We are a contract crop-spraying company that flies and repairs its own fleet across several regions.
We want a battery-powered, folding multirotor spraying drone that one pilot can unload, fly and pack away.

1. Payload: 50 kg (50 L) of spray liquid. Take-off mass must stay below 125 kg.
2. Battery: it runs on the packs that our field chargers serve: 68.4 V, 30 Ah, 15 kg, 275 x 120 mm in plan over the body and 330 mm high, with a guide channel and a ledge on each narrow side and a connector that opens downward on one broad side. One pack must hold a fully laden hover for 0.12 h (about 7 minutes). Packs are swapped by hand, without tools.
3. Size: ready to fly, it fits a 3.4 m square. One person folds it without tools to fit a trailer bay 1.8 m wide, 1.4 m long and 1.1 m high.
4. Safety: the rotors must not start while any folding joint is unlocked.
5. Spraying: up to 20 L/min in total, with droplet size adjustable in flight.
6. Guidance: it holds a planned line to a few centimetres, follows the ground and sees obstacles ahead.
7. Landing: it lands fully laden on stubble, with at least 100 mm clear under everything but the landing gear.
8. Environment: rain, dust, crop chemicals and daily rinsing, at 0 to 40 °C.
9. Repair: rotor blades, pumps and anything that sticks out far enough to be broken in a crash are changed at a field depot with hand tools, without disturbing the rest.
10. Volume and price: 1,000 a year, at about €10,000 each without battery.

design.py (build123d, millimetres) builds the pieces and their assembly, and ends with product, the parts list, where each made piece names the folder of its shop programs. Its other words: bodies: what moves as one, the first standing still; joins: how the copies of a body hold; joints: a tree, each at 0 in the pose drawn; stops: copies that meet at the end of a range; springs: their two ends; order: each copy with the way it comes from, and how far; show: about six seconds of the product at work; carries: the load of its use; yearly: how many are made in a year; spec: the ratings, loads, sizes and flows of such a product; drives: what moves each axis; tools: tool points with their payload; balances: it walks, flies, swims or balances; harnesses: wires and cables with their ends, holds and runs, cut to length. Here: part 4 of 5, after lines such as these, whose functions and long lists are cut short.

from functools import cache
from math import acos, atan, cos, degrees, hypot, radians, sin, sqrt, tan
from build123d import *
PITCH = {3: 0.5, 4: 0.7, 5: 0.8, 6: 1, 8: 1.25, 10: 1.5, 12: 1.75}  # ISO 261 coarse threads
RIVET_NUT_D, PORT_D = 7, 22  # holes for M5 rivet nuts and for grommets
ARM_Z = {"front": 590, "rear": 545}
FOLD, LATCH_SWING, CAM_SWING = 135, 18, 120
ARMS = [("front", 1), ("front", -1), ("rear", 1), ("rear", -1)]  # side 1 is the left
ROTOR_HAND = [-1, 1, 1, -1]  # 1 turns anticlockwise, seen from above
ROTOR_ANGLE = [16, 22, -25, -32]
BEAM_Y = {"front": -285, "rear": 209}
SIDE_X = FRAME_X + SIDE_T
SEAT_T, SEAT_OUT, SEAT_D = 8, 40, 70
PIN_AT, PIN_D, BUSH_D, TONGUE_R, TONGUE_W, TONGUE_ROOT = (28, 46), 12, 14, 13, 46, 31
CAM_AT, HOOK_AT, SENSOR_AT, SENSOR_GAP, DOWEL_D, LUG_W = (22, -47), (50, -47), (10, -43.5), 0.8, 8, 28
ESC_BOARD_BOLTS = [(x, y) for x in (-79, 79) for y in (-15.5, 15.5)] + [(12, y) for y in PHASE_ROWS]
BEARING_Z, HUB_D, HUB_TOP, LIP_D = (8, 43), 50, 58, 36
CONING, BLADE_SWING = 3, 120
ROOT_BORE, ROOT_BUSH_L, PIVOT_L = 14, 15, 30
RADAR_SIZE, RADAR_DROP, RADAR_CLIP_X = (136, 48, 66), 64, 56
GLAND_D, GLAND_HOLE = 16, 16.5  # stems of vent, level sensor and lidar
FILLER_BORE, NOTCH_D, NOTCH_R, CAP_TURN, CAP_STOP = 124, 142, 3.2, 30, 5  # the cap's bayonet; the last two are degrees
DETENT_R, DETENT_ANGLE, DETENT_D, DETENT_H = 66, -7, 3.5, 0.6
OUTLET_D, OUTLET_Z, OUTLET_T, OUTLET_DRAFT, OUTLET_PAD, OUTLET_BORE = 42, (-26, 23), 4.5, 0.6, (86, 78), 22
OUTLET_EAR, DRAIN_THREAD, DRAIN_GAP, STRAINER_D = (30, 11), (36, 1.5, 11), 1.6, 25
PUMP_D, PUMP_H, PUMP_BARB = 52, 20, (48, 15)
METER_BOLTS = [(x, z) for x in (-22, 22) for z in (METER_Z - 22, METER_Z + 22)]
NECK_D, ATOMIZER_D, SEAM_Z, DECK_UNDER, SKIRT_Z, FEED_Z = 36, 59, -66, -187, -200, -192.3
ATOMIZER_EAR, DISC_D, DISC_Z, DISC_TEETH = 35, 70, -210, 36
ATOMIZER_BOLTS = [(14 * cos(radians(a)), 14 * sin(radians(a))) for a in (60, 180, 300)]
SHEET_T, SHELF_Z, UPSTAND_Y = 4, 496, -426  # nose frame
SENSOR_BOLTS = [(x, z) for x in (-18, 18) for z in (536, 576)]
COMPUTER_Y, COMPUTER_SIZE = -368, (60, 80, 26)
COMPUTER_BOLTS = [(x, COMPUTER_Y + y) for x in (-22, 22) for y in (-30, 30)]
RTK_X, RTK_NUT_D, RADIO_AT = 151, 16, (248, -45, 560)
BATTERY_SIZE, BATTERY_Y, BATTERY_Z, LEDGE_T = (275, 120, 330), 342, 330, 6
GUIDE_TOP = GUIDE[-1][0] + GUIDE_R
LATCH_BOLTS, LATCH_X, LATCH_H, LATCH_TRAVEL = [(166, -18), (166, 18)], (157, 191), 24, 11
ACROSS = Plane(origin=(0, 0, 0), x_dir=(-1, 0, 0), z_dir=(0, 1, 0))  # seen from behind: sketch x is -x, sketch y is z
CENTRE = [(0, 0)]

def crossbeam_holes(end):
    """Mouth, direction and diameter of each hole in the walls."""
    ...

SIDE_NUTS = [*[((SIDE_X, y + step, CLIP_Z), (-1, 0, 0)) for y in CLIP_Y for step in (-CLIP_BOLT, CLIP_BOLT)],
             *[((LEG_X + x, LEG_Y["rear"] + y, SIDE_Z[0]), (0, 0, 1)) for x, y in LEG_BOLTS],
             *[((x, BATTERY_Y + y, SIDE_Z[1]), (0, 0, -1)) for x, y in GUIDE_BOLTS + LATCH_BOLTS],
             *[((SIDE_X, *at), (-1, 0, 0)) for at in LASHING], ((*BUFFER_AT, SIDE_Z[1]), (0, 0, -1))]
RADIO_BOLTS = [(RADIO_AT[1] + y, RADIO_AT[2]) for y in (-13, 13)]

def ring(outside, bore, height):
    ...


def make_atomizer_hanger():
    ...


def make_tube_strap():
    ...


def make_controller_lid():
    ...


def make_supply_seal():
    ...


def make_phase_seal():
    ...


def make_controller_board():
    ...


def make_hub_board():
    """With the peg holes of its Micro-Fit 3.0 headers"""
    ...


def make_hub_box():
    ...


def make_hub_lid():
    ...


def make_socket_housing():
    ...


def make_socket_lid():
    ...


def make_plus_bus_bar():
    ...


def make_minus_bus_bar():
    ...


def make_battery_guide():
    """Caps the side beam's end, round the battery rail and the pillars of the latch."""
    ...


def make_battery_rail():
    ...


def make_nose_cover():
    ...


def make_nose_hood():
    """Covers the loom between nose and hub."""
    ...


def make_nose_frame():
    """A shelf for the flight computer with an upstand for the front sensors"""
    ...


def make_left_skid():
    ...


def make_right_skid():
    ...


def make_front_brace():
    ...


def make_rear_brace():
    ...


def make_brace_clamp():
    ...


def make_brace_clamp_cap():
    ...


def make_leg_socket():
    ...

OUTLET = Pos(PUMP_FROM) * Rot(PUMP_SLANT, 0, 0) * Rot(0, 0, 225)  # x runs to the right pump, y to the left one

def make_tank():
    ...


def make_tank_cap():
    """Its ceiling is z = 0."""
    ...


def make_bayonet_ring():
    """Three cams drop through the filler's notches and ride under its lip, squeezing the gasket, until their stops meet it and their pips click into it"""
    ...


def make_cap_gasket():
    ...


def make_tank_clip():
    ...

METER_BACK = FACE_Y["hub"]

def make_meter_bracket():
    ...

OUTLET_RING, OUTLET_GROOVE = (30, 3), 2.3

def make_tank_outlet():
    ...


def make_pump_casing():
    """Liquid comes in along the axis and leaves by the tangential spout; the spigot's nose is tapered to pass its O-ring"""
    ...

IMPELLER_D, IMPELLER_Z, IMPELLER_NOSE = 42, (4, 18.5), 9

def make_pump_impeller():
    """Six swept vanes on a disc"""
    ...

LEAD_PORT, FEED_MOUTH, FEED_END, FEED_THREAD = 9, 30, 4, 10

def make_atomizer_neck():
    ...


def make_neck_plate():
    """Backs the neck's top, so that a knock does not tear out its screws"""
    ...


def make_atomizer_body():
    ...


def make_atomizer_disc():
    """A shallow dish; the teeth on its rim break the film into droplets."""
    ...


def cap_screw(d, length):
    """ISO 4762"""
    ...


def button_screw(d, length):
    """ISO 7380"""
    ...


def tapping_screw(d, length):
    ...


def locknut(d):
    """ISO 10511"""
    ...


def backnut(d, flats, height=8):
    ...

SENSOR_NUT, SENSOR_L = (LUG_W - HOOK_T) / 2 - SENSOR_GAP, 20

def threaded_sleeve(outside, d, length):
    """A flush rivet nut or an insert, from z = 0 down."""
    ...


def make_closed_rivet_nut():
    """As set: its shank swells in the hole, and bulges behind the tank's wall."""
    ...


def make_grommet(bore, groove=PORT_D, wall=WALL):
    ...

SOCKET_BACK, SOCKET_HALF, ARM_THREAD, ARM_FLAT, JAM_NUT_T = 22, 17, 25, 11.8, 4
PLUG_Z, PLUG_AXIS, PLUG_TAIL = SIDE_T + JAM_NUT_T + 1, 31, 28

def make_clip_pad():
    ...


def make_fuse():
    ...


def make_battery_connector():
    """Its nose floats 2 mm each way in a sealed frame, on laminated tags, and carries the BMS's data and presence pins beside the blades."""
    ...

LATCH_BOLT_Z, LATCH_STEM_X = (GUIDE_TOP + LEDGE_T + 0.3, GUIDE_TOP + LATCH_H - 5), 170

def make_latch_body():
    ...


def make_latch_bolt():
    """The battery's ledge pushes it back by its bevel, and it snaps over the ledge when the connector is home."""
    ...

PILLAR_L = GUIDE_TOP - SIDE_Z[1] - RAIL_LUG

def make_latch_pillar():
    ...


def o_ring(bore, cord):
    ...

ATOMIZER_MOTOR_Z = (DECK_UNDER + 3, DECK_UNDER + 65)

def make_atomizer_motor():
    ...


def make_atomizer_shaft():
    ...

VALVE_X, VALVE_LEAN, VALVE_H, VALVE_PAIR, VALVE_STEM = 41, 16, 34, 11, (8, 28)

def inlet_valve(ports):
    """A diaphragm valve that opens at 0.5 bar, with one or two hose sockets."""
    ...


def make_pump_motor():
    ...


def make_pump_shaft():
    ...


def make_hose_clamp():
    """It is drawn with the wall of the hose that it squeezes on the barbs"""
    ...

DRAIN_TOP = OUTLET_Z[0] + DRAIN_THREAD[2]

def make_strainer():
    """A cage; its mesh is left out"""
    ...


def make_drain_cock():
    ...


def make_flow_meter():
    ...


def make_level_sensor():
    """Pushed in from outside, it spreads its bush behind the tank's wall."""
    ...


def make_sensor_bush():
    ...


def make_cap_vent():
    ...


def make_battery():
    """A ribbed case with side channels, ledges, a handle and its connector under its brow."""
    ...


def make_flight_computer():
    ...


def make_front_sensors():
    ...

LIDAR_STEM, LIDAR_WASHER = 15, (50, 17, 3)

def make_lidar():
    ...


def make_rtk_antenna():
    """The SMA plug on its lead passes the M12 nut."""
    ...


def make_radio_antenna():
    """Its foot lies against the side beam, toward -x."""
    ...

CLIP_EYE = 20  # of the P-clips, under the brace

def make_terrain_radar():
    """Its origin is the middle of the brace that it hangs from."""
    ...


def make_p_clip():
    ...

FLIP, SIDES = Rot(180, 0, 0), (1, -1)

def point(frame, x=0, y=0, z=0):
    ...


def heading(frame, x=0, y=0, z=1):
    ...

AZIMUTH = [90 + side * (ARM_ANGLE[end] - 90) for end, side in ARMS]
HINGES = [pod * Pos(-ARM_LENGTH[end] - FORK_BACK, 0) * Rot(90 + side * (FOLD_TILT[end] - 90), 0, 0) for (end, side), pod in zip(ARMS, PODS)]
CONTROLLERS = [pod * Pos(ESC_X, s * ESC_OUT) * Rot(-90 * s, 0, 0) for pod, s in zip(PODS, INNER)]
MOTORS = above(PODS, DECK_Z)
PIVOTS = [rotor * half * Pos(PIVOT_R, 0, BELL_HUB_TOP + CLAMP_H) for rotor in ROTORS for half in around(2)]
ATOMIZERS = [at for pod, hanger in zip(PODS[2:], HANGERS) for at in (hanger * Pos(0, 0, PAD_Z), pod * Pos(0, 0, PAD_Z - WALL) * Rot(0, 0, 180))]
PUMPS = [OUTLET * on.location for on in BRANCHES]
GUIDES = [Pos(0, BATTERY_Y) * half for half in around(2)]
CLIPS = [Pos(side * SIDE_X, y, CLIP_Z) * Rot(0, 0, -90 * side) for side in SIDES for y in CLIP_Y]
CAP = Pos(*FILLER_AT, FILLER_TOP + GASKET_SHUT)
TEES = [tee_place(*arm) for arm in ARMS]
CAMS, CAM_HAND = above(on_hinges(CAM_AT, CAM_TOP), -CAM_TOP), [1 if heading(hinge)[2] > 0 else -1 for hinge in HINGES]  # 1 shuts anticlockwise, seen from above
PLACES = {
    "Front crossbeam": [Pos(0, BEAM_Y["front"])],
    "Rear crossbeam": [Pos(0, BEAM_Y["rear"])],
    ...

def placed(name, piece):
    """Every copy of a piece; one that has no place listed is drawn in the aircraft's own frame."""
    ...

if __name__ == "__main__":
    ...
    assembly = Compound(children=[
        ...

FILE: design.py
        *placed("Controller board", make_controller_board()),  # Controller board
        *placed("Controller board screw, thread lock", cap_screw(3, 6)),  # Controller board screw, thread lock
        *placed("Supply seal", make_supply_seal()),  # Supply seal
        *placed("Phase seal", make_phase_seal()),  # Phase seal
        *placed("Controller lid", make_controller_lid()),  # Controller lid
        *placed("Controller lid screw", cap_screw(3, 8)),  # Controller lid screw
        *placed("Tube strap", make_tube_strap()),  # Tube strap
        *placed("Strap screw, thread lock", cap_screw(5, 16)),  # Strap screw, thread lock
        *placed("Atomizer hanger", make_atomizer_hanger()),  # Atomizer hanger
        *placed("Atomizer neck", make_atomizer_neck()),  # Atomizer neck
        *placed("Neck plate", make_neck_plate()),  # Neck plate
        *placed("Neck screw", cap_screw(4, 16)),  # Neck screw
        *placed("Atomizer body", make_atomizer_body()),  # Atomizer body
        *placed("Atomizer screw", tapping_screw(3.5, 13)),  # Atomizer screw
        *placed("Atomizer grommet", make_grommet(4, LEAD_PORT)),  # Atomizer grommet
        *placed("Atomizer motor", make_atomizer_motor()),  # Atomizer motor
        *placed("Atomizer shaft", make_atomizer_shaft()),  # Atomizer shaft
        *placed("Atomizer O-ring", o_ring(35, 1.5)),  # Atomizer O-ring
        *placed("Atomizer motor screw", cap_screw(3, 8)),  # Atomizer motor screw
        *placed("Atomizer disc", make_atomizer_disc()),  # Atomizer disc
        *placed("Disc screw, thread lock", cap_screw(3, 8)),  # Disc screw, thread lock
        *placed("Twin inlet valve", inlet_valve([(0, -VALVE_PAIR), (0, VALVE_PAIR)])),  # Twin inlet valve
        *placed("Inlet valve", inlet_valve(CENTRE)),  # Inlet valve
        *placed("Left skid", make_left_skid()),  # Left skid
        *placed("Right skid", make_right_skid()),  # Right skid
        *placed("Leg socket", make_leg_socket()),  # Leg socket
        *placed("Leg socket screw, thread lock", cap_screw(5, 16)),  # Leg socket screw, thread lock
        *placed("Skid bolt", cap_screw(5, 40)),  # Skid bolt
        *placed("Skid nut", locknut(5)),  # Skid nut
        *placed("Front brace", make_front_brace()),  # Front brace
        *placed("Rear brace", make_rear_brace()),  # Rear brace
        *placed("Brace clamp", make_brace_clamp()),  # Brace clamp
        *placed("Brace clamp cap", make_brace_clamp_cap()),  # Brace clamp cap
        *placed("Brace screw", tapping_screw(3.5, 13)),  # Brace screw
        *placed("Terrain radar", make_terrain_radar()),  # Terrain radar
        *placed("Radar clip", make_p_clip()),  # Radar clip
        *placed("Radar screw, thread lock", button_screw(5, 12)),  # Radar screw, thread lock
        *placed("Tank", make_tank()),  # Tank
        *placed("Tank cap", make_tank_cap()),  # Tank cap
        *placed("Cap gasket", make_cap_gasket()),  # Cap gasket
        *placed("Bayonet ring", make_bayonet_ring()),  # Bayonet ring
        *placed("Bayonet screw", tapping_screw(3.5, 13)),  # Bayonet screw
        *placed("Cap vent", make_cap_vent()),  # Cap vent
        *placed("Tank clip", make_tank_clip()),  # Tank clip
        *placed("Clip pad", make_clip_pad()),  # Clip pad
        *placed("Tank clip screw, thread lock", button_screw(5, 12)),  # Tank clip screw, thread lock
        *placed("Level sensor", make_level_sensor()),  # Level sensor
        *placed("Sensor bush", make_sensor_bush()),  # Sensor bush
        *placed("Backnut", backnut(GLAND_D, 22)),  # Backnut
        *placed("Tank outlet", make_tank_outlet()),  # Tank outlet
        *placed("Outlet rivet nut", make_closed_rivet_nut()),  # Outlet rivet nut
        *placed("Outlet screw", cap_screw(5, 12)),  # Outlet screw
        *placed("Outlet O-ring", o_ring(*OUTLET_RING)),  # Outlet O-ring

        *placed("Suction strainer", make_strainer()),  # Suction strainer
        *placed("Drain washer", ring(44, DRAIN_THREAD[0], 2)),  # Drain washer
        *placed("Drain cock", make_drain_cock()),  # Drain cock
        *placed("Pump casing", make_pump_casing()),  # Pump casing
        *placed("Pump impeller", make_pump_impeller()),  # Pump impeller
        *placed("Pump motor", make_pump_motor()),  # Pump motor
        *placed("Pump shaft", make_pump_shaft()),  # Pump shaft
        *placed("Pump O-ring", o_ring(47.5, 1.5)),  # Pump O-ring
        *placed("Inlet O-ring", o_ring(17.5, 2)),  # Inlet O-ring
        *placed("Pump screw", cap_screw(4, 35)),  # Pump screw
        *placed("Pump nut", locknut(4)),  # Pump nut
        *placed("Impeller screw, thread lock", cap_screw(3, 8)),  # Impeller screw, thread lock
        *placed("Hose clamp", make_hose_clamp()),  # Hose clamp
        *placed("Flow meter", make_flow_meter()),  # Flow meter
        *placed("Meter bracket", make_meter_bracket()),  # Meter bracket
        *placed("Meter screw", cap_screw(4, 12)),  # Meter screw
        *placed("Meter bracket screw, thread lock", button_screw(5, 12)),  # Meter bracket screw, thread lock
        *placed("Nose frame", make_nose_frame()),  # Nose frame
        *placed("Nose frame screw, thread lock", button_screw(5, 12)),  # Nose frame screw, thread lock
        *placed("Nose cover", make_nose_cover()),  # Nose cover
        *placed("Nose cover screw", button_screw(5, 12)),  # Nose cover screw
        *placed("Nose hood", make_nose_hood()),  # Nose hood
        *placed("Hood screw", tapping_screw(3.5, 13)),  # Hood screw
        *placed("Flight computer", make_flight_computer()),  # Flight computer
        *placed("Computer screw, thread lock", cap_screw(4, 12)),  # Computer screw, thread lock
        *placed("Front sensors", make_front_sensors()),  # Front sensors
        *placed("Sensor screw, thread lock", cap_screw(4, 12)),  # Sensor screw, thread lock
        *placed("Lidar", make_lidar()),  # Lidar
        *placed("Lidar washer", ring(*LIDAR_WASHER)),  # Lidar washer
        *placed("Lidar nut", backnut(GLAND_D, 24)),  # Lidar nut
        *placed("RTK antenna", make_rtk_antenna()),  # RTK antenna
        *placed("Radio antenna", make_radio_antenna()),  # Radio antenna
        *placed("Radio screw", cap_screw(4, 12)),  # Radio screw
        *placed("Hub box", make_hub_box()),  # Hub box
        *placed("Hub lid", make_hub_lid()),  # Hub lid
        *placed("Hub board", make_hub_board()),  # Hub board
        *placed("Hub board screw", tapping_screw(2.9, 6.5)),  # Hub board screw
        *placed("Socket housing", make_socket_housing()),  # Socket housing
        *placed("Socket lid", make_socket_lid()),  # Socket lid
        *placed("Box screw", button_screw(5, 12)),  # Box screw
        *placed("Box lid screw", tapping_screw(3.5, 13)),  # Box lid screw
        *placed("Hub grommet", make_grommet(10)),  # Hub grommet
        *placed("Small hub grommet", make_grommet(5.5)),  # Small hub grommet
        *placed("Socket grommet", make_grommet(16)),  # Socket grommet
        *placed("Plus bus bar", make_plus_bus_bar()),  # Plus bus bar
        *placed("Minus bus bar", make_minus_bus_bar()),  # Minus bus bar
        *placed("Terminal insert", threaded_sleeve(6, 5, 8)),  # Terminal insert
        *placed("Terminal screw", button_screw(5, 12)),  # Terminal screw
        *placed("Hub fuse", make_fuse()),  # Hub fuse
        *placed("Computer fuse", make_fuse()),  # Computer fuse
        *placed("Battery connector", make_battery_connector()),  # Battery connector
        *placed("Connector screw", button_screw(5, 16)),  # Connector screw
        *placed("Battery", make_battery()),  # Battery
        *placed("Battery guide", make_battery_guide()),  # Battery guide
        *placed("Guide screw", button_screw(5, 12)),  # Guide screw
        *placed("Battery rail", make_battery_rail()),  # Battery rail
        *placed("Latch pillar", make_latch_pillar()),  # Latch pillar
        *placed("Battery latch", make_latch_body()),  # Battery latch
        *placed("Battery latch bolt", make_latch_bolt()),  # Battery latch bolt
        *placed("Battery latch screw", button_screw(5, 12)),  # Battery latch screw
    ])


# ---------------------------------------------------------------- the product

def made(folder, material, finish, **more):
    return dict(folder=folder, material=material, finish=finish, **more)


def stainless(name):
    return dict(bought=name, material="stainless steel 304")


def thread(male, d, pitch, at, start, end, on=Plane.XY):
    return {"male": male, "d": d, "pitch": pitch, "from": point(on.location, *at, start), "to": point(on.location, *at, end)}


def tapped_at(places, d, start, end, on=Plane.XY):
    return [thread(False, d, PITCH[d], at, start, end, on) for at in places]


def stud(d, pitch, start, end):
    return thread(True, d, pitch, (0, 0), start, end)


ALLOY, BLACK, RESIN = "aluminium 6061-T6", "black anodised", "black plastic"
NYLON = "PA6-GF30"
LIFT_MOTOR = "frameless brushless outrunner motor 124 x 36, 45 rpm/V, 68 V, 4000 W, 18 N m, sensorless"
DISC_MOTOR = "sealed brushless motor 42 mm with driver and shaft seal, 68 V, 110 W, 0.1 N m at 9000 rpm, 15000 rpm unloaded"
PUMP_MOTOR = "sealed brushless motor 49 mm with driver and shaft seal, 68 V, 150 W, 9000 rpm"
ARM_CONNECTOR = "hybrid connector M25, 2 x 80 A and 10 x 5 A, 100 V, IP67"
POTTED = "potted round its wires with polyurethane"
SLAM_LATCH = "spring slam latch with thumb slide, 11 mm throw, holds 600 N"
VALVE_THREAD = [thread(True, FEED_THREAD, 1, (0, FEED_Z), *VALVE_STEM, Plane.YZ)]

PIECES = {
    "Front crossbeam": made("front_crossbeam", "aluminium 6063-T6", "#55565a paint"),
    "Rear crossbeam": made("rear_crossbeam", "aluminium 6063-T6", BLACK),
    "Left side beam": made("left_side_beam", "aluminium 5052-H32", BLACK),
    "Right side beam": made("right_side_beam", "aluminium 5052-H32", BLACK),
    "Rivet nut": dict(bought="rivet nut M5, flush head", material="stainless steel 304", grams=1.5, threads=tapped_at(CENTRE, 5, 0, -10)),
    "Antenna rivet nut": dict(bought="rivet nut M12, flush head", material="stainless steel 304", grams=10, threads=tapped_at(CENTRE, 12, 0, -15)),
    "Front left seat": made("front_left_seat", ALLOY, BLACK),
    "Front right seat": made("front_right_seat", ALLOY, BLACK),
    "Rear left seat": made("rear_left_seat", ALLOY, BLACK),
    "Rear right seat": made("rear_right_seat", ALLOY, BLACK),
    "Seat screw, thread lock": dict(bought="ISO4762 M6x25 10.9 zinc flake", finish="zinc steel"),
    "Frame grommet": dict(bought="rubber grommet 22 x 12", material="rubber EPDM", finish="black rubber"),
    "Arm socket": dict(bought=f"bulkhead socket, {ARM_CONNECTOR}", finish="black plastic", grams=40, threads=[stud(ARM_THREAD, 1.5, 0, PLUG_Z + 9)]),
    "Socket nut": dict(bought="bulkhead nut M25x1.5", material="PA6", finish="black plastic", threads=[thread(False, ARM_THREAD, 1.5, (0, 0), 0, JAM_NUT_T)]),
    "Arm plug": dict(bought=f"angled plug with coupling nut, {ARM_CONNECTOR}", finish="black plastic", grams=40,
                     threads=[thread(False, ARM_THREAD, 1.5, (0, 0), PLUG_Z, PLUG_Z + 9)]),
    "Arm strap": dict(bought="rubber tie strap 18 x 2.5 x 260 with two eyes", material="rubber EPDM", finish="black rubber"),
    "Strap button, thread lock": dict(bought="lashing button with M5 stud", material="stainless steel 304", threads=[stud(5, 0.8, 0, -10)]),
    "Tank buffer, thread lock": dict(bought="rubber buffer 20 x 15 with steel M5 stud", finish="black rubber", grams=11, threads=[stud(5, 0.8, 0, -10)]),
    "Hinge fork": made("hinge_fork", ALLOY, BLACK),
    "Fork dowel": stainless("ISO2338 8x28"),
    "Fork screw, thread lock": dict(bought="ISO4762 M6x20 10.9 zinc flake", finish="zinc steel"),
    "Clamp cam CCW": made("anticlockwise_cam", "stainless steel 420", "stainless steel"),
    "Clamp cam CW": made("clockwise_cam", "stainless steel 420", "stainless steel"),
    "Cam lever": dict(bought="coiled spring pin ISO 8750 8 x 80", material="stainless spring steel 301"),
    "Lever stop pin": stainless("ISO2338 6x26"),
    "Cam circlip": dict(bought="circlip DIN 471 12 x 1", material="stainless spring steel 301", flexible=True),
    "Stop screw": stainless("ISO4026 M8x16 nylon patch"),
    "Lock sensor": dict(bought="inductive proximity sensor M5x0.5 with nut, 1.5 mm on all metals, NPN, 12 V, IP67", material="stainless steel 304", grams=4,
                        threads=[stud(5, 0.5, 0, SENSOR_NUT)]),
    "Hinge pin": dict(bought="shoulder screw ISO 7379 12 x 70, M10, work-hardened A2-80", material="stainless steel 304", threads=[stud(10, 1.5, -SEAT_D, -SEAT_D - 16)]),
    "Hinge nut": stainless("ISO10511 M10"),
    "Root sleeve": made("root_sleeve", ALLOY, BLACK),
    "Hinge bush": dict(bought="flanged plain bearing 12 x 14 x 17, PTFE on a bronze back", material="phosphor bronze", finish="brass"),
    "Latch hook": made("latch_hook", "stainless steel 420", "stainless steel"),
    "Hook pin": dict(bought="coiled spring pin ISO 8750 8 x 28", material="stainless steel 304"),
    "Latch spring": made("latch_spring", "stainless steel 304", "stainless steel"),
    "Sleeve bolt": stainless("ISO4762 M5x65"),
    "Sleeve nut": stainless("ISO10511 M5"),
    "Bolt sleeve": dict(bought="nylon spacer 5.2 x 8 x 39", material="PA6", finish="white plastic"),
    "Sleeve grommet": dict(bought="rubber cable bush 22 x 12", material="rubber EPDM", finish="black rubber"),
    "Sleeve plug": dict(bought="rubber blanking cap for a 22 mm hole", material="rubber EPDM", finish="black rubber"),
    "Slot grommet": dict(bought="oval rubber grommet for a 60 x 20 slot in a 2.5 mm wall", material="rubber EPDM", finish="black rubber"),
    "Front left arm tube": dict(bought="carbon fibre tube 45 x 40 x 762, front left", material="carbon fibre", finish="#1b1c1e plastic", grams=390),
    "Front right arm tube": dict(bought="carbon fibre tube 45 x 40 x 762, front right", material="carbon fibre", finish="#1b1c1e plastic", grams=390),
    "Rear left arm tube": dict(bought="carbon fibre tube 45 x 40 x 816, rear left", material="carbon fibre", finish="#1b1c1e plastic", grams=420),
    "Rear right arm tube": dict(bought="carbon fibre tube 45 x 40 x 816, rear right", material="carbon fibre", finish="#1b1c1e plastic", grams=420),
    "Motor mount": made("motor_mount", ALLOY, BLACK),
    "Mount cap": made("mount_cap", ALLOY, BLACK),
    "Mount screw, thread lock": stainless("ISO4762 M5x20"),
    "Locating screw, thread lock": stainless("ISO4026 M5x16"),
    "Pod cover": made("pod_cover", NYLON, RESIN),
    "Pod screw": stainless("ISO4762 M4x12 nylon patch"),
    "Motor base": made("motor_base", ALLOY, BLACK),
    "Motor screw, thread lock": stainless("ISO4762 M6x16"),
    "Lead bush": dict(bought="rubber cable bush 16 x 14", material="rubber EPDM", finish="black rubber"),
    "Motor stator": dict(bought=LIFT_MOTOR, finish="copper", grams=1390),
    "Bearing outer ring": dict(bought="BEARING 6004"),
    "Bearing inner ring": dict(bought="BEARING 6004"),
    "Bearing spacer": made("bearing_spacer", ALLOY, "aluminium"),
    "Shaft spacer": made("shaft_spacer", ALLOY, "aluminium"),
    "Bearing cover": made("bearing_cover", NYLON, RESIN),
    "Motor bell": made("motor_bell", ALLOY, BLACK),
    "Magnet ring": dict(bought=LIFT_MOTOR, finish="#26272b paint", grams=590),
    "Motor shaft": made("motor_shaft", "stainless steel 420", "stainless steel"),
    "Shim": stainless("shim washer 20 x 26 x 0.5"),
    "Circlip": dict(bought="circlip DIN 471 20 x 1.2", flexible=True),
    "Blade clamp": made("blade_clamp", ALLOY, BLACK),
    "Clamp screw, thread lock": stainless("ISO4762 M5x45"),
    "Propeller blade CCW": made("anticlockwise_blade", NYLON, "#4a4b50 plastic"),
    "Propeller blade CW": made("clockwise_blade", NYLON, "#4a4b50 plastic"),
    "Blade spar CCW": made("anticlockwise_spar", NYLON, "#4a4b50 plastic"),
    "Blade spar CW": made("clockwise_spar", NYLON, "#4a4b50 plastic"),
    "Root bush": dict(bought="knurled bush 10 x 14 x 15", material="stainless steel 304"),
    "Friction washer": dict(bought="nylon friction washer 10 x 38 x 1", material="PA6", finish="grey plastic"),
    "Pivot bolt": dict(bought="shoulder screw ISO 7379 10 x 30, M8", material="stainless steel 304", threads=[stud(8, 1.25, -PIVOT_L, -PIVOT_L - 13)]),
    "Pivot nut": stainless("ISO10511 M8"),
    "Controller case": made("controller_case", "aluminium A380", "black paint"),
    "Thermal pad": dict(bought="soft self-adhesive thermal pad 29 x 44 x 2, insulating, 6 W/mK", material="silicone", finish="#8fa3c0 plastic"),
    "Controller board": made("controller_board", "FR4", "green plastic"),
    "Controller board screw, thread lock": stainless("ISO4762 M3x6"),
    "Supply seal": made("supply_seal", "rubber EPDM", "black rubber"),
    "Phase seal": made("phase_seal", "rubber EPDM", "black rubber"),
    "Controller lid": made("controller_lid", "PA6-GF30 V0", RESIN),
    "Controller lid screw": stainless("ISO4762 M3x8 nylon patch"),
    "Tube strap": made("tube_strap", "aluminium A380", "black paint"),
    "Strap screw, thread lock": stainless("ISO4762 M5x16"),
    "Atomizer hanger": made("atomizer_hanger", ALLOY, BLACK),
    "Atomizer neck": made("atomizer_neck", NYLON, RESIN),
    "Neck plate": made("neck_plate", "aluminium 5052-H32", BLACK),
    "Neck screw": stainless("ISO4762 M4x16 nylon patch"),
    "Atomizer body": made("atomizer_body", "PBT-GF30", RESIN),
    "Atomizer screw": stainless("TAPPING 3.5x13"),
    "Atomizer grommet": dict(bought=f"rubber grommet 9 x 4, {POTTED}", material="rubber EPDM", finish="black rubber"),
    "Atomizer motor": dict(bought=DISC_MOTOR, finish="aluminium", grams=235, threads=tapped_at(ATOMIZER_BOLTS, 3, ATOMIZER_MOTOR_Z[0], ATOMIZER_MOTOR_Z[0] + 7)),
    "Atomizer shaft": dict(bought=DISC_MOTOR, finish="stainless steel", material="stainless steel 316", threads=tapped_at(CENTRE, 3, DISC_Z + 2, DISC_Z + 10)),
    "Atomizer O-ring": dict(bought="ORING 35x1.5", material="rubber FKM"),
    "Atomizer motor screw": stainless("ISO4762 M3x8 nylon patch"),
    "Atomizer disc": made("atomizer_disc", "acetal (POM)", RESIN),
    "Disc screw, thread lock": stainless("ISO4762 M3x8"),
    "Twin inlet valve": dict(bought="anti-drip relief valve 0.5 bar, stainless M10x1 stem, two 12 mm push-in sockets", material="PP", finish="black plastic", grams=32,
                             threads=VALVE_THREAD),
    "Inlet valve": dict(bought="anti-drip relief valve 0.5 bar, stainless M10x1 stem, 12 mm push-in socket", material="PP", finish="black plastic", grams=23,
                        threads=VALVE_THREAD),
    "Left skid": made("left_skid", ALLOY, "black paint"),
    "Right skid": made("right_skid", ALLOY, "black paint"),
    "Leg socket": made("leg_socket", ALLOY, BLACK),
    "Leg socket screw, thread lock": stainless("ISO4762 M5x16"),
    "Skid bolt": stainless("ISO4762 M5x40"),
    "Skid nut": stainless("ISO10511 M5"),
    "Front brace": made("front_brace", ALLOY, BLACK),
    "Rear brace": made("rear_brace", ALLOY, BLACK),
    "Brace clamp": made("brace_clamp", NYLON, RESIN),
    "Brace clamp cap": made("brace_clamp_cap", NYLON, RESIN),
    "Brace screw": stainless("TAPPING 3.5x13"),
    "Terrain radar": dict(bought="terrain and rear radar 77 GHz, CAN, 12 V 4 W, IP67", finish="#3d3e44 plastic", grams=230,
                          threads=tapped_at([(x, -CLIP_EYE) for x in (-RADAR_CLIP_X, RADAR_CLIP_X)], 5, -1, -11, ACROSS)),
    "Radar clip": dict(bought="rubber-lined P-clip DIN 3016, 16 mm", material="stainless steel 304", finish="black paint", grams=8),
    "Radar screw, thread lock": stainless("ISO7380 M5x12"),
    "Tank": made("tank", "HDPE", "#f1f0ec plastic"),
    "Tank cap": made("tank_cap", "PP", "#2e2f33 plastic"),
    "Cap gasket": made("cap_gasket", "foam", "black rubber"),
    "Bayonet ring": made("bayonet_ring", "PP-GF30", RESIN),
    "Bayonet screw": stainless("TAPPING 3.5x13"),
    "Cap vent": dict(bought="tank breather valve M16x1.5 with FKM gasket", material="PP", finish="black plastic", grams=20, threads=[stud(GLAND_D, 1.5, 3, -9)]),
    "Tank clip": made("tank_clip", "aluminium 6063-T6", BLACK),
    "Clip pad": dict(bought="self-adhesive EPDM sponge pad 30 x 12, 10 thick when free", material="foam", finish="black rubber"),
    "Tank clip screw, thread lock": stainless("ISO7380 M5x12"),
    "Level sensor": dict(bought="push-in liquid level sensor 16 mm, NPN, 12 V", material="PP", finish="white plastic", grams=15),
    "Sensor bush": dict(bought="tank sealing bush 22 x 16", material="rubber FKM", finish="black rubber"),
    "Backnut": dict(bought="bulkhead nut M16x1.5", material="PP", finish="black plastic", threads=[thread(False, GLAND_D, 1.5, (0, 0), 0, 8)]),
    "Tank outlet": made("tank_outlet", "PP-GF30", RESIN),
    "Outlet rivet nut": dict(bought="closed-end sealing rivet nut M5 for plastics, flush head", material="stainless steel 316", grams=3, set=True,
                             threads=tapped_at(CENTRE, 5, 0, -10)),
    "Outlet screw": stainless("ISO4762 M5x12 nylon patch"),
    "Outlet O-ring": dict(bought="ORING 30x3", material="rubber FKM"),
    "Suction strainer": dict(bought="strainer screen 25 x 38, 50 mesh, stainless in a PP cage", material="PP", finish="blue plastic", grams=5),
    "Drain washer": dict(bought="sealing washer 36 x 44 x 2", material="rubber FKM", finish="black rubber"),
    "Drain cock": dict(bought="drain cock M36x1.5", material="PP", finish="black plastic", grams=25,
                       threads=[stud(*DRAIN_THREAD[:2], OUTLET_Z[0] - DRAIN_GAP, DRAIN_TOP)]),
    "Pump casing": made("pump_casing", "PP-GF30", RESIN),
    "Pump impeller": made("pump_impeller", "PP-GF30", "grey plastic"),
    "Pump motor": dict(bought=PUMP_MOTOR, finish="#26272b paint", grams=320),
    "Pump shaft": dict(bought=PUMP_MOTOR, finish="stainless steel", material="stainless steel 316", threads=tapped_at(CENTRE, 3, IMPELLER_NOSE + 2, IMPELLER_NOSE + 10)),
    "Pump O-ring": dict(bought="ORING 47.5x1.5", material="rubber FKM"),
    "Inlet O-ring": dict(bought="ORING 17.5x2", material="rubber FKM"),
    "Pump screw": stainless("ISO4762 M4x35"),
    "Pump nut": stainless("ISO10511 M4"),
    "Impeller screw, thread lock": stainless("ISO4762 M3x8"),
    "Hose clamp": dict(bought="stepless ear hose clip 14 mm", material="stainless steel 304", grams=2),
    "Flow meter": dict(bought="two-channel electromagnetic flow meter, 15 L/min each, 12 mm push-in sockets, 12 V, IP67", material="PP", finish="black plastic", grams=190,
                       threads=tapped_at(METER_BOLTS, 4, METER_BACK, METER_BACK + 11, ACROSS)),
    "Meter bracket": made("meter_bracket", "aluminium 5052-H32", BLACK),
    "Meter screw": stainless("ISO4762 M4x12 nylon patch"),
    "Meter bracket screw, thread lock": stainless("ISO7380 M5x12"),
    "Nose frame": made("nose_frame", "aluminium 5052-H32", BLACK),
    "Nose frame screw, thread lock": stainless("ISO7380 M5x12"),
    "Nose cover": made("nose_cover", "ASA", "#26318f plastic"),
    "Nose cover screw": stainless("ISO7380 M5x12 nylon patch"),
    "Nose hood": made("nose_hood", "ASA", "#26318f plastic"),
    "Hood screw": stainless("TAPPING 3.5x13"),
    "Flight computer": dict(bought="flight computer with damped IMU, barometer, compass, RTK receiver, control and video radio, 12 V 12 W, IP67", finish="aluminium", grams=200,
                            threads=tapped_at([(x, y - COMPUTER_Y) for x, y in COMPUTER_BOLTS], 4, -COMPUTER_SIZE[2], 11 - COMPUTER_SIZE[2])),
    "Computer screw, thread lock": stainless("ISO4762 M4x12"),
    "Front sensors": dict(bought="front radar and pilot camera module, 12 V 8 W, IP67", finish="#17171a plastic", grams=210,
                          threads=tapped_at(SENSOR_BOLTS, 4, UPSTAND_Y, UPSTAND_Y - 11, ACROSS)),
    "Sensor screw, thread lock": stainless("ISO4762 M4x12"),
    "Lidar": dict(bought="dome lidar, 12 V 7 W, IP67", finish="#45454b plastic", grams=280, threads=[stud(GLAND_D, 1.5, 0, -LIDAR_STEM)]),
    "Lidar washer": stainless("large washer ISO 7093 17 x 50 x 3"),
    "Lidar nut": stainless("ISO4035 M16x1.5 nylon patch"),
    "RTK antenna": dict(bought="helical RTK antenna with self-locking M12 stud and coax lead", finish="#2e2f33 plastic", grams=45, threads=[stud(12, 1.75, 0, -16)]),
    "Radio antenna": dict(bought="2.4 and 5.8 GHz antenna with SMA socket, IP67", finish="black plastic", grams=60,
                          threads=tapped_at([(y - RADIO_AT[1], 0) for y, _ in RADIO_BOLTS], 4, SIDE_X - RADIO_AT[0], SIDE_X - RADIO_AT[0] + 11, Plane.YZ)),
    "Radio screw": stainless("ISO4762 M4x12 nylon patch"),
    "Hub box": made("hub_box", "PC-ABS V0", RESIN),
    "Hub lid": made("hub_lid", "PC-ABS V0", RESIN),
    "Hub board": made("hub_board", "FR4", "green plastic"),
    "Hub board screw": stainless("TAPPING 2.9x6.5"),
    "Socket housing": made("socket_housing", "PBT-GF30 V0", RESIN),
    "Socket lid": made("socket_lid", "PBT-GF30 V0", RESIN),
    "Box screw": stainless("ISO7380 M5x12 nylon patch"),
    "Box lid screw": stainless("TAPPING 3.5x13"),
    "Hub grommet": dict(bought=f"rubber grommet 22 x 10, {POTTED}", material="rubber EPDM", finish="black rubber"),
    "Small hub grommet": dict(bought=f"rubber grommet 22 x 5.5, {POTTED}", material="rubber EPDM", finish="black rubber"),
    "Socket grommet": dict(bought=f"rubber grommet 22 x 16, {POTTED}", material="rubber EPDM", finish="black rubber"),
    "Plus bus bar": made("plus_bus_bar", "copper", "tin"),
    "Minus bus bar": made("minus_bus_bar", "copper", "tin"),
    "Terminal insert": dict(bought="INSERT M5x8"),
    "Terminal screw": stainless("ISO7380 M5x12 nylon patch"),
    "Hub fuse": dict(bought="bolt-down fuse 20 A, 80 V DC, M5 tags at 30 mm", finish="#c9a227 plastic", grams=5),
    "Computer fuse": dict(bought="bolt-down fuse 5 A, 80 V DC, M5 tags at 30 mm", finish="#b5651d plastic", grams=5),
    "Battery connector": dict(bought="floating blade connector 2 x 250 A, 500 A peak, 4 signal pins, 100 V, 5000 matings, IP67", finish="black plastic", grams=120),
    "Connector screw": stainless("ISO7380 M5x16 nylon patch"),
    "Battery": dict(bought="lithium battery pack 18S 68.4 V 30 Ah 15C, with BMS protection, thermistor, fuse and power switch", finish="#4b4c52 plastic", grams=15000),
    "Battery guide": made("battery_guide", "ASA", "#26318f plastic"),
    "Guide screw": stainless("ISO7380 M5x12 nylon patch"),
    "Battery rail": made("battery_rail", NYLON, RESIN),
    "Latch pillar": dict(bought="hexagon standoff M5 x 25, male and female, nylon patch", material="stainless steel 304",
                         threads=[stud(5, 0.8, 0, -12), *tapped_at(CENTRE, 5, PILLAR_L, PILLAR_L - 12)]),
    "Battery latch": dict(bought=SLAM_LATCH, material=NYLON, finish="#2e2f33 plastic"),
    "Battery latch bolt": dict(bought=SLAM_LATCH, material=NYLON, finish="#55565a plastic"),
    "Battery latch screw": stainless("ISO7380 M5x12 nylon patch"),
}

ARM_NAMES = [f"{end} {'left' if side > 0 else 'right'}" for end, side in ARMS]
SIDE_NAMES = ["left", "right"]
DISC_NAMES = [f"{side} {place} disc" for side in SIDE_NAMES for place in ("inner", "outer")]
UP, DOWN, AHEAD, ASTERN = [0, 0, 1], [0, 0, -1], [0, -1, 0], [0, 1, 0]


def one(piece, k=0):
    return f"{piece}-{k + 1}"


def some(piece, k, count):
    """The k-th set of so many copies."""
    return [one(piece, k * count + i) for i in range(count)]


def every(piece):
    return some(piece, 0, len(PLACES.get(piece, [None])))


def tube(k):
    return one(f"{ARM_NAMES[k].capitalize()} arm tube")


def seat(k):
    return one(f"{ARM_NAMES[k].capitalize()} seat")


def blade(k, j, piece="Propeller blade"):
    return one(f"{piece} {'CCW' if ROTOR_HAND[k] > 0 else 'CW'}", 2 * ROTOR_HAND[:k].count(ROTOR_HAND[k]) + j)


def cam(k):
    return one("Clamp cam CCW" if CAM_HAND[k] > 0 else "Clamp cam CW", CAM_HAND[:k].count(CAM_HAND[k]))


def put(copies, way, travel=60):
    return [{"put": [copies] if isinstance(copies, str) else copies, "from": way, "travel": travel}]


def drive_in(copies, travel=30, way=1):
    """Steps that bring fasteners in along their own axes."""
    steps = {}
    for name in [copies] if isinstance(copies, str) else copies:
        piece, _, number = name.rpartition("-")
        steps.setdefault(tuple(heading(PLACES[piece][int(number) - 1], z=way)), []).append(name)
    return [step for axis, names in steps.items() for step in put(names, list(axis), travel)]


def reach_in(copies, way, lift, side):
    """What has little room behind it comes in from the side."""
    return [{"put": copies, "path": [[lift * v for v in way], [120 * v for v in side]]}]


def group(name, first, *steps):
    return [{"group": name, "steps": [{"put": [first] if isinstance(first, str) else first}, *[step for run in steps for step in run]]}]


def copies_in(steps):
    return [name for step in steps for name in (copies_in(step["steps"]) if "group" in step else step["put"]) if name[0] != "@"]


def bearing(n):
    return [one("Bearing outer ring", n), one("Bearing inner ring", n)]


def motor_steps(k):
    name = ARM_NAMES[k]
    return (group(f"{name} bell", one("Motor bell", k), put(one("Motor shaft", k), UP, 90), put(one("Magnet ring", k), DOWN, 70))
            + group(f"{name} motor", one("Motor base", k), put(bearing(2 * k + 1), DOWN, 70), put([one("Bearing spacer", k), one("Shaft spacer", k)], DOWN),
                    put(bearing(2 * k), DOWN),
                    put(one("Lead bush", k), UP), put(one("Motor stator", k), UP), put(f"@{name} bell", UP, 80), put(one("Shim", k), DOWN), put(one("Circlip", k), DOWN),
                    put(one("Bearing cover", k), DOWN), put(one("Motor mount", k), DOWN), drive_in(some("Motor screw, thread lock", k, 4))))


def controller_steps(k):
    """The leads are threaded through their seals and soldered to the board on the bench, before it is coated and goes into its case."""
    out = heading(CONTROLLERS[k])
    return (put(one("Controller case", k), out) + drive_in(some("Tube strap", k, 2)) + drive_in(some("Strap screw, thread lock", k, 4))
            + put(some("Thermal pad", k, 2), out) + put(one("Controller board", k), out) + drive_in(some("Controller board screw, thread lock", k, len(ESC_BOARD_BOLTS)))
            + put([one("Supply seal", k), one("Phase seal", k)], out))


def arm_steps(k):
    """An arm is built, wired, closed and tried on the bench."""
    name, hinge = ARM_NAMES[k], HINGES[k]
    inward, latch_side = heading(hinge, -1, 0, 0), heading(hinge, 0, -1, 0)
    hanger = put(one("Atomizer hanger", k - 2), DOWN) + put(one("Tube strap", 6 + k), UP) + drive_in(some("Strap screw, thread lock", 6 + k, 2)) if k > 1 else []
    return (motor_steps(k)
            + group(f"{name} arm", tube(k), drive_in(one("Slot grommet", k), 15), put(one("Root sleeve", k), inward, 120), put(one("Bolt sleeve", k), inward, 100),
                    drive_in(one("Sleeve bolt", k), 80), drive_in(one("Sleeve nut", k)),
                    drive_in([*some("Hinge bush", k, 2), one("Sleeve grommet", k), one("Sleeve plug", k)]),
                    put(one("Latch spring", k), latch_side), put(one("Latch hook", k), latch_side),
                    put(f"@{name} motor", UP), put(one("Mount cap", k), DOWN),
                    drive_in([*some("Mount screw, thread lock", k, 4), one("Locating screw, thread lock", k)]), hanger, controller_steps(k), cover_steps(k)))


def hinge_steps(k):
    """The finished arm is pinned in its fork and plugged in; the hook hangs on a loose slave pin until the cam is in."""
    name, hinge = ARM_NAMES[k], HINGES[k]
    return (put(f"@{name} arm", heading(hinge, 1, 0, 0)) + drive_in(one("Hinge pin", k), 100) + drive_in(one("Hinge nut", k))
            + group(f"{name} clamp", cam(k), drive_in(one("Cam lever", k)))
            + [{"put": [f"@{name} clamp"], "from": heading(CAMS[k]), "travel": 50, "aside": {one("Latch hook", k): heading(hinge, 0, -10.6, 0)}}]
            + drive_in(one("Cam circlip", k), 15, -1) + drive_in(one("Hook pin", k), 50) + drive_in(one("Arm plug", k), 20))


def atomizer_steps(n):
    valve = one("Inlet valve" if n % 2 else "Twin inlet valve", n // 2)
    return (put(one("Atomizer neck", n), DOWN) + put(one("Neck plate", n), DOWN, 90) + drive_in(some("Neck screw", n, 2), 90)
            + group(f"atomizer {n + 1}", one("Atomizer body", n), put(one("Atomizer O-ring", n), UP, 160),
                    put([one("Atomizer motor", n), one("Atomizer shaft", n)], UP, 160),
                    drive_in(some("Atomizer motor screw", n, 3)), put(valve, heading(ATOMIZERS[n], 1, 0, 0), 30), put(one("Atomizer grommet", n), UP))
            + put(f"@atomizer {n + 1}", DOWN, 40) + drive_in(some("Atomizer screw", n,
                                                                  2)) + put(one("Atomizer disc", n), DOWN) + drive_in(one("Disc screw, thread lock", n)))


def cover_steps(k):
    """Once the arm is wired; each atomizer is plugged in before it is closed."""
    return (put(one("Controller lid", k), heading(CONTROLLERS[k])) + drive_in(some("Controller lid screw", k, 4)) + put(one("Pod cover", k), DOWN, 90)
            + (drive_in(some("Pod screw", k, 2)) if k < 2 else atomizer_steps(2 * k - 4) + atomizer_steps(2 * k - 3)))


def propeller_steps(k):
    washers, blades = some("Friction washer", k, 4), [f"{ARM_NAMES[k]} blade {j + 1}" for j in range(2)]
    return ([step for j, name in enumerate(blades)
             for step in group(name, blade(k, j, "Blade spar"), put(blade(k, j), UP), put(one("Root bush", 2 * k + j), UP))]
            + group(f"{ARM_NAMES[k]} propeller", one("Blade clamp", 2 * k), put(washers[::2], UP), *[put(f"@{name}", UP) for name in blades], put(washers[1::2], UP),
                    put(one("Blade clamp", 2 * k + 1), UP), drive_in(some("Pivot bolt", k, 2), 50), drive_in(some("Pivot nut", k, 2)))
            + put(f"@{ARM_NAMES[k]} propeller", UP) + drive_in(some("Clamp screw, thread lock", k, 4), 50))


def skid_steps(s):
    ends = (s, s + 2)
    return (group(f"{SIDE_NAMES[s]} skid", one(f"{SIDE_NAMES[s].title()} skid"), put([one("Leg socket", k) for k in ends], UP),
                  drive_in([one("Skid bolt", k) for k in ends], 50), drive_in([one("Skid nut", k) for k in ends]))
            + put(f"@{SIDE_NAMES[s]} skid", DOWN) + [step for j, way in enumerate(SIDES)
                                                     for step in reach_in([name for k in ends for name in some("Leg socket screw, thread lock", 2 * k + j, 2)], DOWN, 20,
                                                                          [-way * SIDES[s], 0, 0])])


def pump_steps(s):
    out = heading(PUMPS[s])
    return (put(one("Inlet O-ring", s), out) + put(one("Pump casing", s), out) + put(f"@{SIDE_NAMES[s]} pump motor", out) + drive_in(some("Pump screw", s, 3), 40)
            + [step for nut, side in zip(some("Pump nut", s, 3), ((-1, 0), (-1, 0), (0, -1))) for step in reach_in([nut], heading(PUMPS[s], z=-1), 8, heading(PUMPS[s], *side, 0))]
            + drive_in(one("Hose clamp", s), 15))


NUT_HOSTS = [*[f"{end.title()} crossbeam-1" for end in BEAM_Y for *_, d in crossbeam_holes(end) if d == RIVET_NUT_D],
             *[f"{side.title()} side beam-1" for side in SIDE_NAMES for _ in SIDE_NUTS]]


def fitted_beam(beam, *steps):
    return group(beam, one(beam), drive_in([nut for nut, host in zip(every("Rivet nut"), NUT_HOSTS) if host == one(beam)], 15), *steps)


def brace_steps(k, brace):
    """The two tees of a brace open opposite ways."""
    return drive_in(one("Brace clamp", k), way=-1) + put(brace, heading(TEES[k])) + drive_in(one("Brace clamp", k + 1), way=-1)


ORDER = [step for steps in (
    # The RTK leads are threaded while the crossbeam's ends are open
    fitted_beam("Front crossbeam", drive_in(every("Antenna rivet nut")), drive_in("Frame grommet-1", 15), drive_in(every("RTK antenna"))), fitted_beam("Rear crossbeam"),
    *[fitted_beam(f"{SIDE_NAMES[s].title()} side beam", put(one("Radio antenna", s), [side, 0, 0]), drive_in(some("Radio screw", s, 2), 80))
      for s, side in enumerate(SIDES)],
    [{"put": ["@Front crossbeam"]}], put("@Left side beam", [1, 0, 0]), put("@Rear crossbeam", [-1, 0, 0]), put("@Right side beam", [-1, 0, 0]),
    *[put(seat(k), [side, 0, 0]) for k, (_, side) in enumerate(ARMS)], drive_in(every("Seat screw, thread lock"), 90),
    *[reach_in(every("Arm socket")[s::2], [-side, 0, 0], 90, UP) for s, side in enumerate(SIDES)], drive_in(every("Socket nut")),
    drive_in(every("Fork dowel")), *[put(one("Hinge fork", k), heading(HINGES[k], 1, 0, 0)) for k in range(4)],
    drive_in(every("Fork screw, thread lock") + every("Stop screw") + every("Lever stop pin")), drive_in(every("Lock sensor"), 10),
    *[put(one("Arm strap", s), [side, 0, 0]) for s, side in enumerate(SIDES)], drive_in(every("Strap button, thread lock") + every("Tank buffer, thread lock")),
    skid_steps(0), skid_steps(1),
    group("rear brace", "Rear brace-1", put("Radar clip-1", [1, 0, 0], 160), put("Radar clip-2", [-1, 0, 0], 160)),
    brace_steps(0, "Front brace-1"), brace_steps(2, "@rear brace"), drive_in(every("Brace clamp cap")), drive_in(every("Brace screw")),
    put("Terrain radar-1", DOWN), drive_in(every("Radar screw, thread lock")),
    group("socket", "Socket housing-1", drive_in(every("Terminal insert")), put("Minus bus bar-1", ASTERN), put("Plus bus bar-1", ASTERN),
          put(["Hub fuse-1", "Computer fuse-1", "Battery connector-1"], ASTERN), drive_in(every("Connector screw"))),
    put("@socket", ASTERN), put("Hub box-1", ASTERN), drive_in(every("Box screw")), put("Hub board-1", ASTERN), drive_in(every("Hub board screw")),
    put(every("Hub grommet") + every("Small hub grommet") + every("Socket grommet"), ASTERN, 20),
    group("nose", "Nose frame-1", put("Front sensors-1", AHEAD), drive_in(every("Sensor screw, thread lock")), put("Flight computer-1", UP, 140),
          drive_in(every("Computer screw, thread lock"))),
    put("@nose", AHEAD), drive_in(every("Nose frame screw, thread lock")), drive_in(every("Terminal screw")),
    *[arm_steps(k) + hinge_steps(k) for k in range(4)],
    group("meter", "Meter bracket-1", put("Flow meter-1", ASTERN), drive_in(every("Meter screw"))), put("@meter", DOWN), drive_in(every("Meter bracket screw, thread lock")),
    put(["Hub lid-1", "Socket lid-1"], ASTERN), drive_in(every("Box lid screw")),
    group("nose cover", "Nose cover-1", drive_in("Lidar-1"), drive_in("Lidar washer-1", 15), drive_in("Lidar nut-1", 15)),
    put("@nose cover", AHEAD, 170), drive_in(every("Nose cover screw")), put("Nose hood-1", UP), drive_in(every("Hood screw")),
    *[put(one("Battery rail", s), [-side, 0, 0]) for s, side in enumerate(SIDES)], drive_in(every("Latch pillar")),
    put(every("Battery guide"), UP, 90), drive_in(every("Guide screw"), 50),
    *[put([one("Battery latch", s), one("Battery latch bolt", s)], UP) for s in range(2)], drive_in(every("Battery latch screw")),
    # All that goes on the tank is fitted from outside
    *[group(f"{side} pump motor", [one("Pump motor", s), one("Pump shaft", s)], drive_in([one("Pump O-ring", s), one("Pump impeller", s)], way=-1),
            drive_in(one("Impeller screw, thread lock", s))) for s, side in enumerate(SIDE_NAMES)],
    group("pumps", "Tank outlet-1", pump_steps(0), pump_steps(1), drive_in("Suction strainer-1", 60, -1), drive_in("Drain washer-1", way=-1),
          drive_in("Drain cock-1", way=-1), drive_in("Outlet O-ring-1")),
    group("tank", "Tank-1", drive_in(["Sensor bush-1", *every("Outlet rivet nut")]), drive_in("Level sensor-1")),
    put("@tank", UP, 500),
    *[group(f"clip {n + 1}", one("Tank clip", n), put(one("Clip pad", n), heading(at, 0, -1, 0))) + put(f"@clip {n + 1}", heading(at, 0, 1, 0), 20) for n, at in enumerate(CLIPS)],
    drive_in(every("Tank clip screw, thread lock"), 15), put("@pumps", heading(OUTLET, z=-1), 150), drive_in(every("Outlet screw"), 200),
    group("cap", "Tank cap-1", put("Cap gasket-1", DOWN), put("Cap vent-1", UP), drive_in("Backnut-1"), put("Bayonet ring-1", DOWN), drive_in(every("Bayonet screw"))),
    [{"put": ["@cap"], "from": UP, "travel": 60, "turn": {"at": point(CAP), "axis": UP, "angle": CAP_TURN}}],
    *[propeller_steps(k) for k in range(4)],
    [{"put": ["Battery-1"], "from": UP, "travel": 330, "aside": {one("Battery latch bolt", s): heading(at, LATCH_TRAVEL, 0, 0) for s, at in enumerate(GUIDES)}}],
) for step in steps]

ROTOR_PARTS = [[*[one(piece, k) for piece in ("Motor bell", "Magnet ring", "Motor shaft", "Shaft spacer", "Shim", "Circlip")],
                *[name for piece in ("Bearing inner ring", "Blade clamp", "Pivot bolt", "Pivot nut") for name in some(piece, k, 2)],
                *some("Friction washer", k, 4), *some("Clamp screw, thread lock", k, 4)] for k in range(4)]
BODIES = {
    "frame": ["Front crossbeam-1"],
    **{f"{name} arm": [c for c in [*copies_in(arm_steps(k)), one("Hook pin", k)]
                       if c not in ROTOR_PARTS[k] and not c.startswith(("Latch hook", "Atomizer shaft", "Atomizer disc", "Disc screw"))]
       for k, name in enumerate(ARM_NAMES)},
    **{f"{name} latch": [one("Latch hook", k)] for k, name in enumerate(ARM_NAMES)},
    **{f"{name} clamp": [cam(k), one("Cam lever", k), one("Cam circlip", k)] for k, name in enumerate(ARM_NAMES)},
    **{f"{name} rotor": ROTOR_PARTS[k] for k, name in enumerate(ARM_NAMES)},
    **{f"{name} blade {j + 1}": [blade(k, j), blade(k, j, "Blade spar"), one("Root bush", 2 * k + j)] for k, name in enumerate(ARM_NAMES) for j in range(2)},
    **{name: [one(piece, n) for piece in ("Atomizer shaft", "Atomizer disc", "Disc screw, thread lock")] for n, name in enumerate(DISC_NAMES)},
    **{f"{side} pump": [one(piece, s) for piece in ("Pump shaft", "Pump impeller", "Impeller screw, thread lock")] for s, side in enumerate(SIDE_NAMES)},
    **{f"{side} battery latch": [one("Battery latch bolt", s)] for s, side in enumerate(SIDE_NAMES)},
    "cap": ["Tank cap-1", "Cap gasket-1", "Cap vent-1", "Backnut-1", "Bayonet ring-1", *every("Bayonet screw")],
    "battery": ["Battery-1"],
}

JOINS = [
    *[[nut, host, "crimp"] for nut, host in zip(every("Rivet nut") + every("Antenna rivet nut"), NUT_HOSTS + ["Front crossbeam-1"] * 2)],
    *[[one(a, k), one(b, k), "press"] for k in range(4) for a, b in (("Lever stop pin", "Hinge fork"), ("Lead bush", "Motor base"), ("Motor shaft", "Motor bell"))],
    *[[one(piece, k), one("Root sleeve", k), "press"] for k in range(4) for piece in ("Hook pin", "Sleeve grommet", "Sleeve plug")],
    *[[one(a, k), one(b, k), "glue"] for k in range(4) for a, b in (("Motor stator", "Motor base"), ("Magnet ring", "Motor bell"))],  # retaining compound for 200 deg C
    *[[one("Hinge bush", n), one("Root sleeve", n // 2), "press"] for n in range(8)],
    *[[blade(k, j), blade(k, j, "Blade spar"), "overmould"] for k in range(4) for j in range(2)],
    *[[one("Root bush", n), blade(n // 2, n % 2, "Blade spar"), "press"] for n in range(8)],
    *[[one("Fork dowel", k), seat(k), "press"] for k in range(4)],
    *[[one("Cam lever", k), cam(k), "press"] for k in range(4)],
    *[[tube(k), one("Root sleeve", k), "glue"] for k in range(4)],  # epoxy, which also insulates carbon from aluminium
    *[[one("Slot grommet", k), tube(k), "snap"] for k in range(4)],
    *[[half, tube(k), "clamp"] for k in range(4) for half in (one("Mount cap", k), *some("Tube strap", k, 2))],
    *[[one("Tube strap", 8 + s), tube(s + 2), "clamp"] for s in range(2)],
    # Screws hold these covers; the glue is a bead of silicone sealant against the spray, which is cut to open them
    *[[one(a, k), one(b, k), "glue"] for k in range(4) for a, b in (("Controller lid", "Controller case"), ("Atomizer body", "Atomizer neck"))],
    ["Hub lid-1", "Hub box-1", "glue"], ["Socket lid-1", "Socket housing-1", "glue"], ["Battery connector-1", "Socket housing-1", "glue"],
    *[[one("Thermal pad", n), one("Controller case", n // 2), "glue"] for n in range(8)],
    *[[one("Brace clamp cap", k), one(bar), "clamp"] for k, (end, _) in enumerate(ARMS) for bar in (f"{SIDE_NAMES[k % 2].title()} skid", f"{end.title()} brace")],
    *[[clip, "Rear brace-1", "clamp"] for clip in every("Radar clip")],
    *[[insert, "Socket housing-1", "press"] for insert in every("Terminal insert")],  # knurled, and melted in hot
    *[[one("Hose clamp", s), one("Pump casing", s), "clamp"] for s in range(2)],
    *[[one("Arm strap", n // 2), one("Strap button, thread lock", n), "press"] for n in range(4)],  # its eyes are stretched over the buttons
    *[[one("Clip pad", n), one("Tank clip", n), "glue"] for n in range(4)],
    *[[nut, "Tank-1", "crimp"] for nut in every("Outlet rivet nut")],
    ["Cap gasket-1", "Tank cap-1", "press"], ["Sensor bush-1", "Tank-1", "press"], ["Level sensor-1", "Sensor bush-1", "press"],
]


def hinge_joint(name, on, frame, at=(0, 0), moves=None, **more):
    return {"name": name, "type": "hinge", "on": on, "moves": moves or name, "at": point(frame, *at), "axis": heading(frame), **more}

def stowed(k, turns=0):
    """Both blades lie back along the arm; the rear ones point a little outward, to pass the folded front arms."""
    (end, side), name = ARMS[k], ARM_NAMES[k]
    angle = (AZIMUTH[k] + 90 - (30 * side if end == "rear" else 0) - ROTOR_ANGLE[k]) % (360 * ROTOR_HAND[k])
    return {f"{name} rotor": angle + 360 * turns * ROTOR_HAND[k], f"{name} blade 1": 90, f"{name} blade 2": -90}


def ready_to_fold(k):
    """The blades on that side are stowed, and clamp and latch are open; a rear arm also waits for the front arm."""
    first = {**ready_to_fold(k - 2), f"{ARM_NAMES[k - 2]} fold": FOLD} if k > 1 else {**stowed(k), **stowed(k + 2)}
    return {**first, f"{ARM_NAMES[k]} clamp": -CAM_SWING, f"{ARM_NAMES[k]} latch": LATCH_SWING}


JOINTS = [
    # The latch holds an open arm, and the clamp draws it tight and locks it. Folded, a front arm lies past centre on its stop and a rear arm is strapped
    *[joint for k, name in enumerate(ARM_NAMES) for joint in (
        hinge_joint(f"{name} fold", "frame", HINGES[k], PIN_AT, f"{name} arm", range=[0, FOLD], after=ready_to_fold(k),
                    holds_by=[one("Latch hook", k), cam(k)]),
        hinge_joint(f"{name} clamp", "frame", HINGES[k], CAM_AT, range=[-CAM_SWING, 0], holds_by=[cam(k), one("Latch hook", k)]),
        hinge_joint(f"{name} latch", f"{name} arm", HINGES[k], HOOK_AT, range=[0, LATCH_SWING], after={f"{name} clamp": -CAM_SWING}),
        hinge_joint(f"{name} rotor", f"{name} arm", MOTORS[k], (0, 0, BEARING_Z[1])),
        *[hinge_joint(f"{name} blade {j + 1}", f"{name} rotor", PIVOTS[2 * k + j], range=[-BLADE_SWING, BLADE_SWING],
                      holds_by=[one("Friction washer", 4 * k + 2 * j), blade(k, j)]) for j in range(2)])],
    *[hinge_joint(name, f"{ARM_NAMES[2 + n // 2]} arm", ATOMIZERS[n], (0, 0, DECK_UNDER)) for n, name in enumerate(DISC_NAMES)],
    *[hinge_joint(f"{side} pump", "frame", PUMPS[s], (0, 0, PUMP_H)) for s, side in enumerate(SIDE_NAMES)],
    *[{"name": f"{side} battery latch", "type": "slide", "on": "frame", "moves": f"{side} battery latch", "at": point(GUIDES[s], LATCH_STEM_X, 0, sum(LATCH_BOLT_Z) / 2),
       "axis": heading(GUIDES[s], 1, 0, 0), "range": [0, LATCH_TRAVEL], "holds_by": [one("Battery latch", s), one("Battery latch bolt", s)]}  # by its own spring
      for s, side in enumerate(SIDE_NAMES)],
    # A bayonet: the cap sinks on its gasket as its pips leave their holes, and lifts off at the open stop
    {"name": "cap", "type": "turn-slide", "on": "frame", "moves": "cap", "at": point(CAP), "axis": UP, "range": {"slide": [-DETENT_H, 0], "turn": [0, CAP_TURN]},
     "after": {"cap.slide": -DETENT_H}, "holds_by": ["Cap gasket-1", "Tank-1"]},
    {"name": "battery", "type": "slide", "on": "frame", "moves": "battery", "at": [0, BATTERY_Y, GUIDE_TOP], "axis": UP, "range": [0, 320], "comes_out": True,
     "holds_by": "hand", "after": {f"{side} battery latch": LATCH_TRAVEL for side in SIDE_NAMES}},
]

DRIVES = [
    *[{"joint": f"{name} rotor", "by": [one("Motor stator", k), one("Magnet ring", k)], "rated": 18, "peak": 32, "speed": 2400 * 6} for k, name in enumerate(ARM_NAMES)],
    *[{"joint": name, "by": [one("Atomizer motor", n), one("Atomizer shaft", n)], "rated": 0.1, "peak": 0.2, "speed": 15000 * 6} for n, name in enumerate(DISC_NAMES)],
    *[{"joint": f"{side} pump", "by": [one("Pump motor", s), one("Pump shaft", s)], "rated": 0.15, "peak": 0.3, "speed": 9000 * 6} for s, side in enumerate(SIDE_NAMES)],
]

# Supply rails
#   VBAT: battery, 68.4 V, 230 A in a laden hover and 450 A in bursts, by its own switch and fuse to the bus bars; 10 mm2 through an arm plug to each controller.
#   VBAT_SPRAY: a 20 A fuse and 14 AWG to the hub, for DISCS_LEFT, DISCS_RIGHT (5 A fuses), PUMPS (7 A) and the sensors' converter.
#   VBAT_COMPUTER: a 5 A fuse and 20 AWG to a converter of its own.  +12V_COMPUTER comes through diodes from both converters.
#   +12V_LEFT, +12V_RIGHT, +12V_RADAR, +12V_SPRAY: the sensors, each branch behind a resettable fuse.
# Drivers and inputs
#   Lift motors: one controller board each, on a CAN bus for each side, with a PWM line of its own as a backup.  Discs and pumps: built-in drivers, PWM from the hub.
#   Lock sensors (side looms), level sensor and flow meter (spray loom): inputs of the hub.  Hub, battery and terrain radar: a third CAN bus.
#   The emergency stop is a radio command to all controllers; the battery's switch isolates the aircraft, and closes only once its presence pin is home;
#   an open arm latch prevents arming.
# A hold by "tape" is a self-adhesive base with a cable tie
VOLTS, MOTOR_AMPS, PHASE_AMPS = 68.4, 56, 69
AMPS = {"computer": 2, "disc": 1.6, "pump": 2.2, "radar": 0.4, "feed": 0.6}  # to one unit; any other takes 0.1
SENSOR_BUS, CONTROLLER_LINK = ["CAN_SENSOR_H", "CAN_SENSOR_L"], ["CAN_H", "CAN_L", "PWM", "SIGNAL_GND"]
HUB_PLUGS = {  # the nets of each unit, in the order of the plug's pins
    **{side: {**{f"{end} controller": [f"CAN_{side}_H".upper(), f"CAN_{side}_L".upper(), f"PWM_{end}_{side}".upper(), "GND"] for end in ARM_Z},
              **{f"{end} lock": [f"+12V_{side}".upper(), "GND", f"LOCK_{end}_{side}".upper()] for end in ARM_Z},
              **{f"{place} disc": [f"DISCS_{side}".upper(), "GND", f"{place}_{side}".upper()] for place in ("inner", "outer")},
              **({"radar": [*SENSOR_BUS, "+12V_RADAR", "GND"]} if side == "right" else {})} for side in SIDE_NAMES},
    "nose": {"computer": ["+12V_COMPUTER", "GND", *SENSOR_BUS,
                          *[net.upper() for side in SIDE_NAMES for net in (f"CAN_{side}_H", f"CAN_{side}_L", f"PWM_front_{side}", f"PWM_rear_{side}")]]},
    "spray": {"meter": ["+12V_SPRAY", "GND", "FLOW_LEFT", "FLOW_RIGHT"], "level": ["+12V_SPRAY", "GND", "LEVEL"],
              **{f"{side} pump": ["PUMPS", "GND", f"PUMP_{side}".upper()] for side in SIDE_NAMES}},
    "battery": {"battery": [*SENSOR_BUS, "PRESENT", "GND"], "feed": ["VBAT_COMPUTER", "GND"]},
}
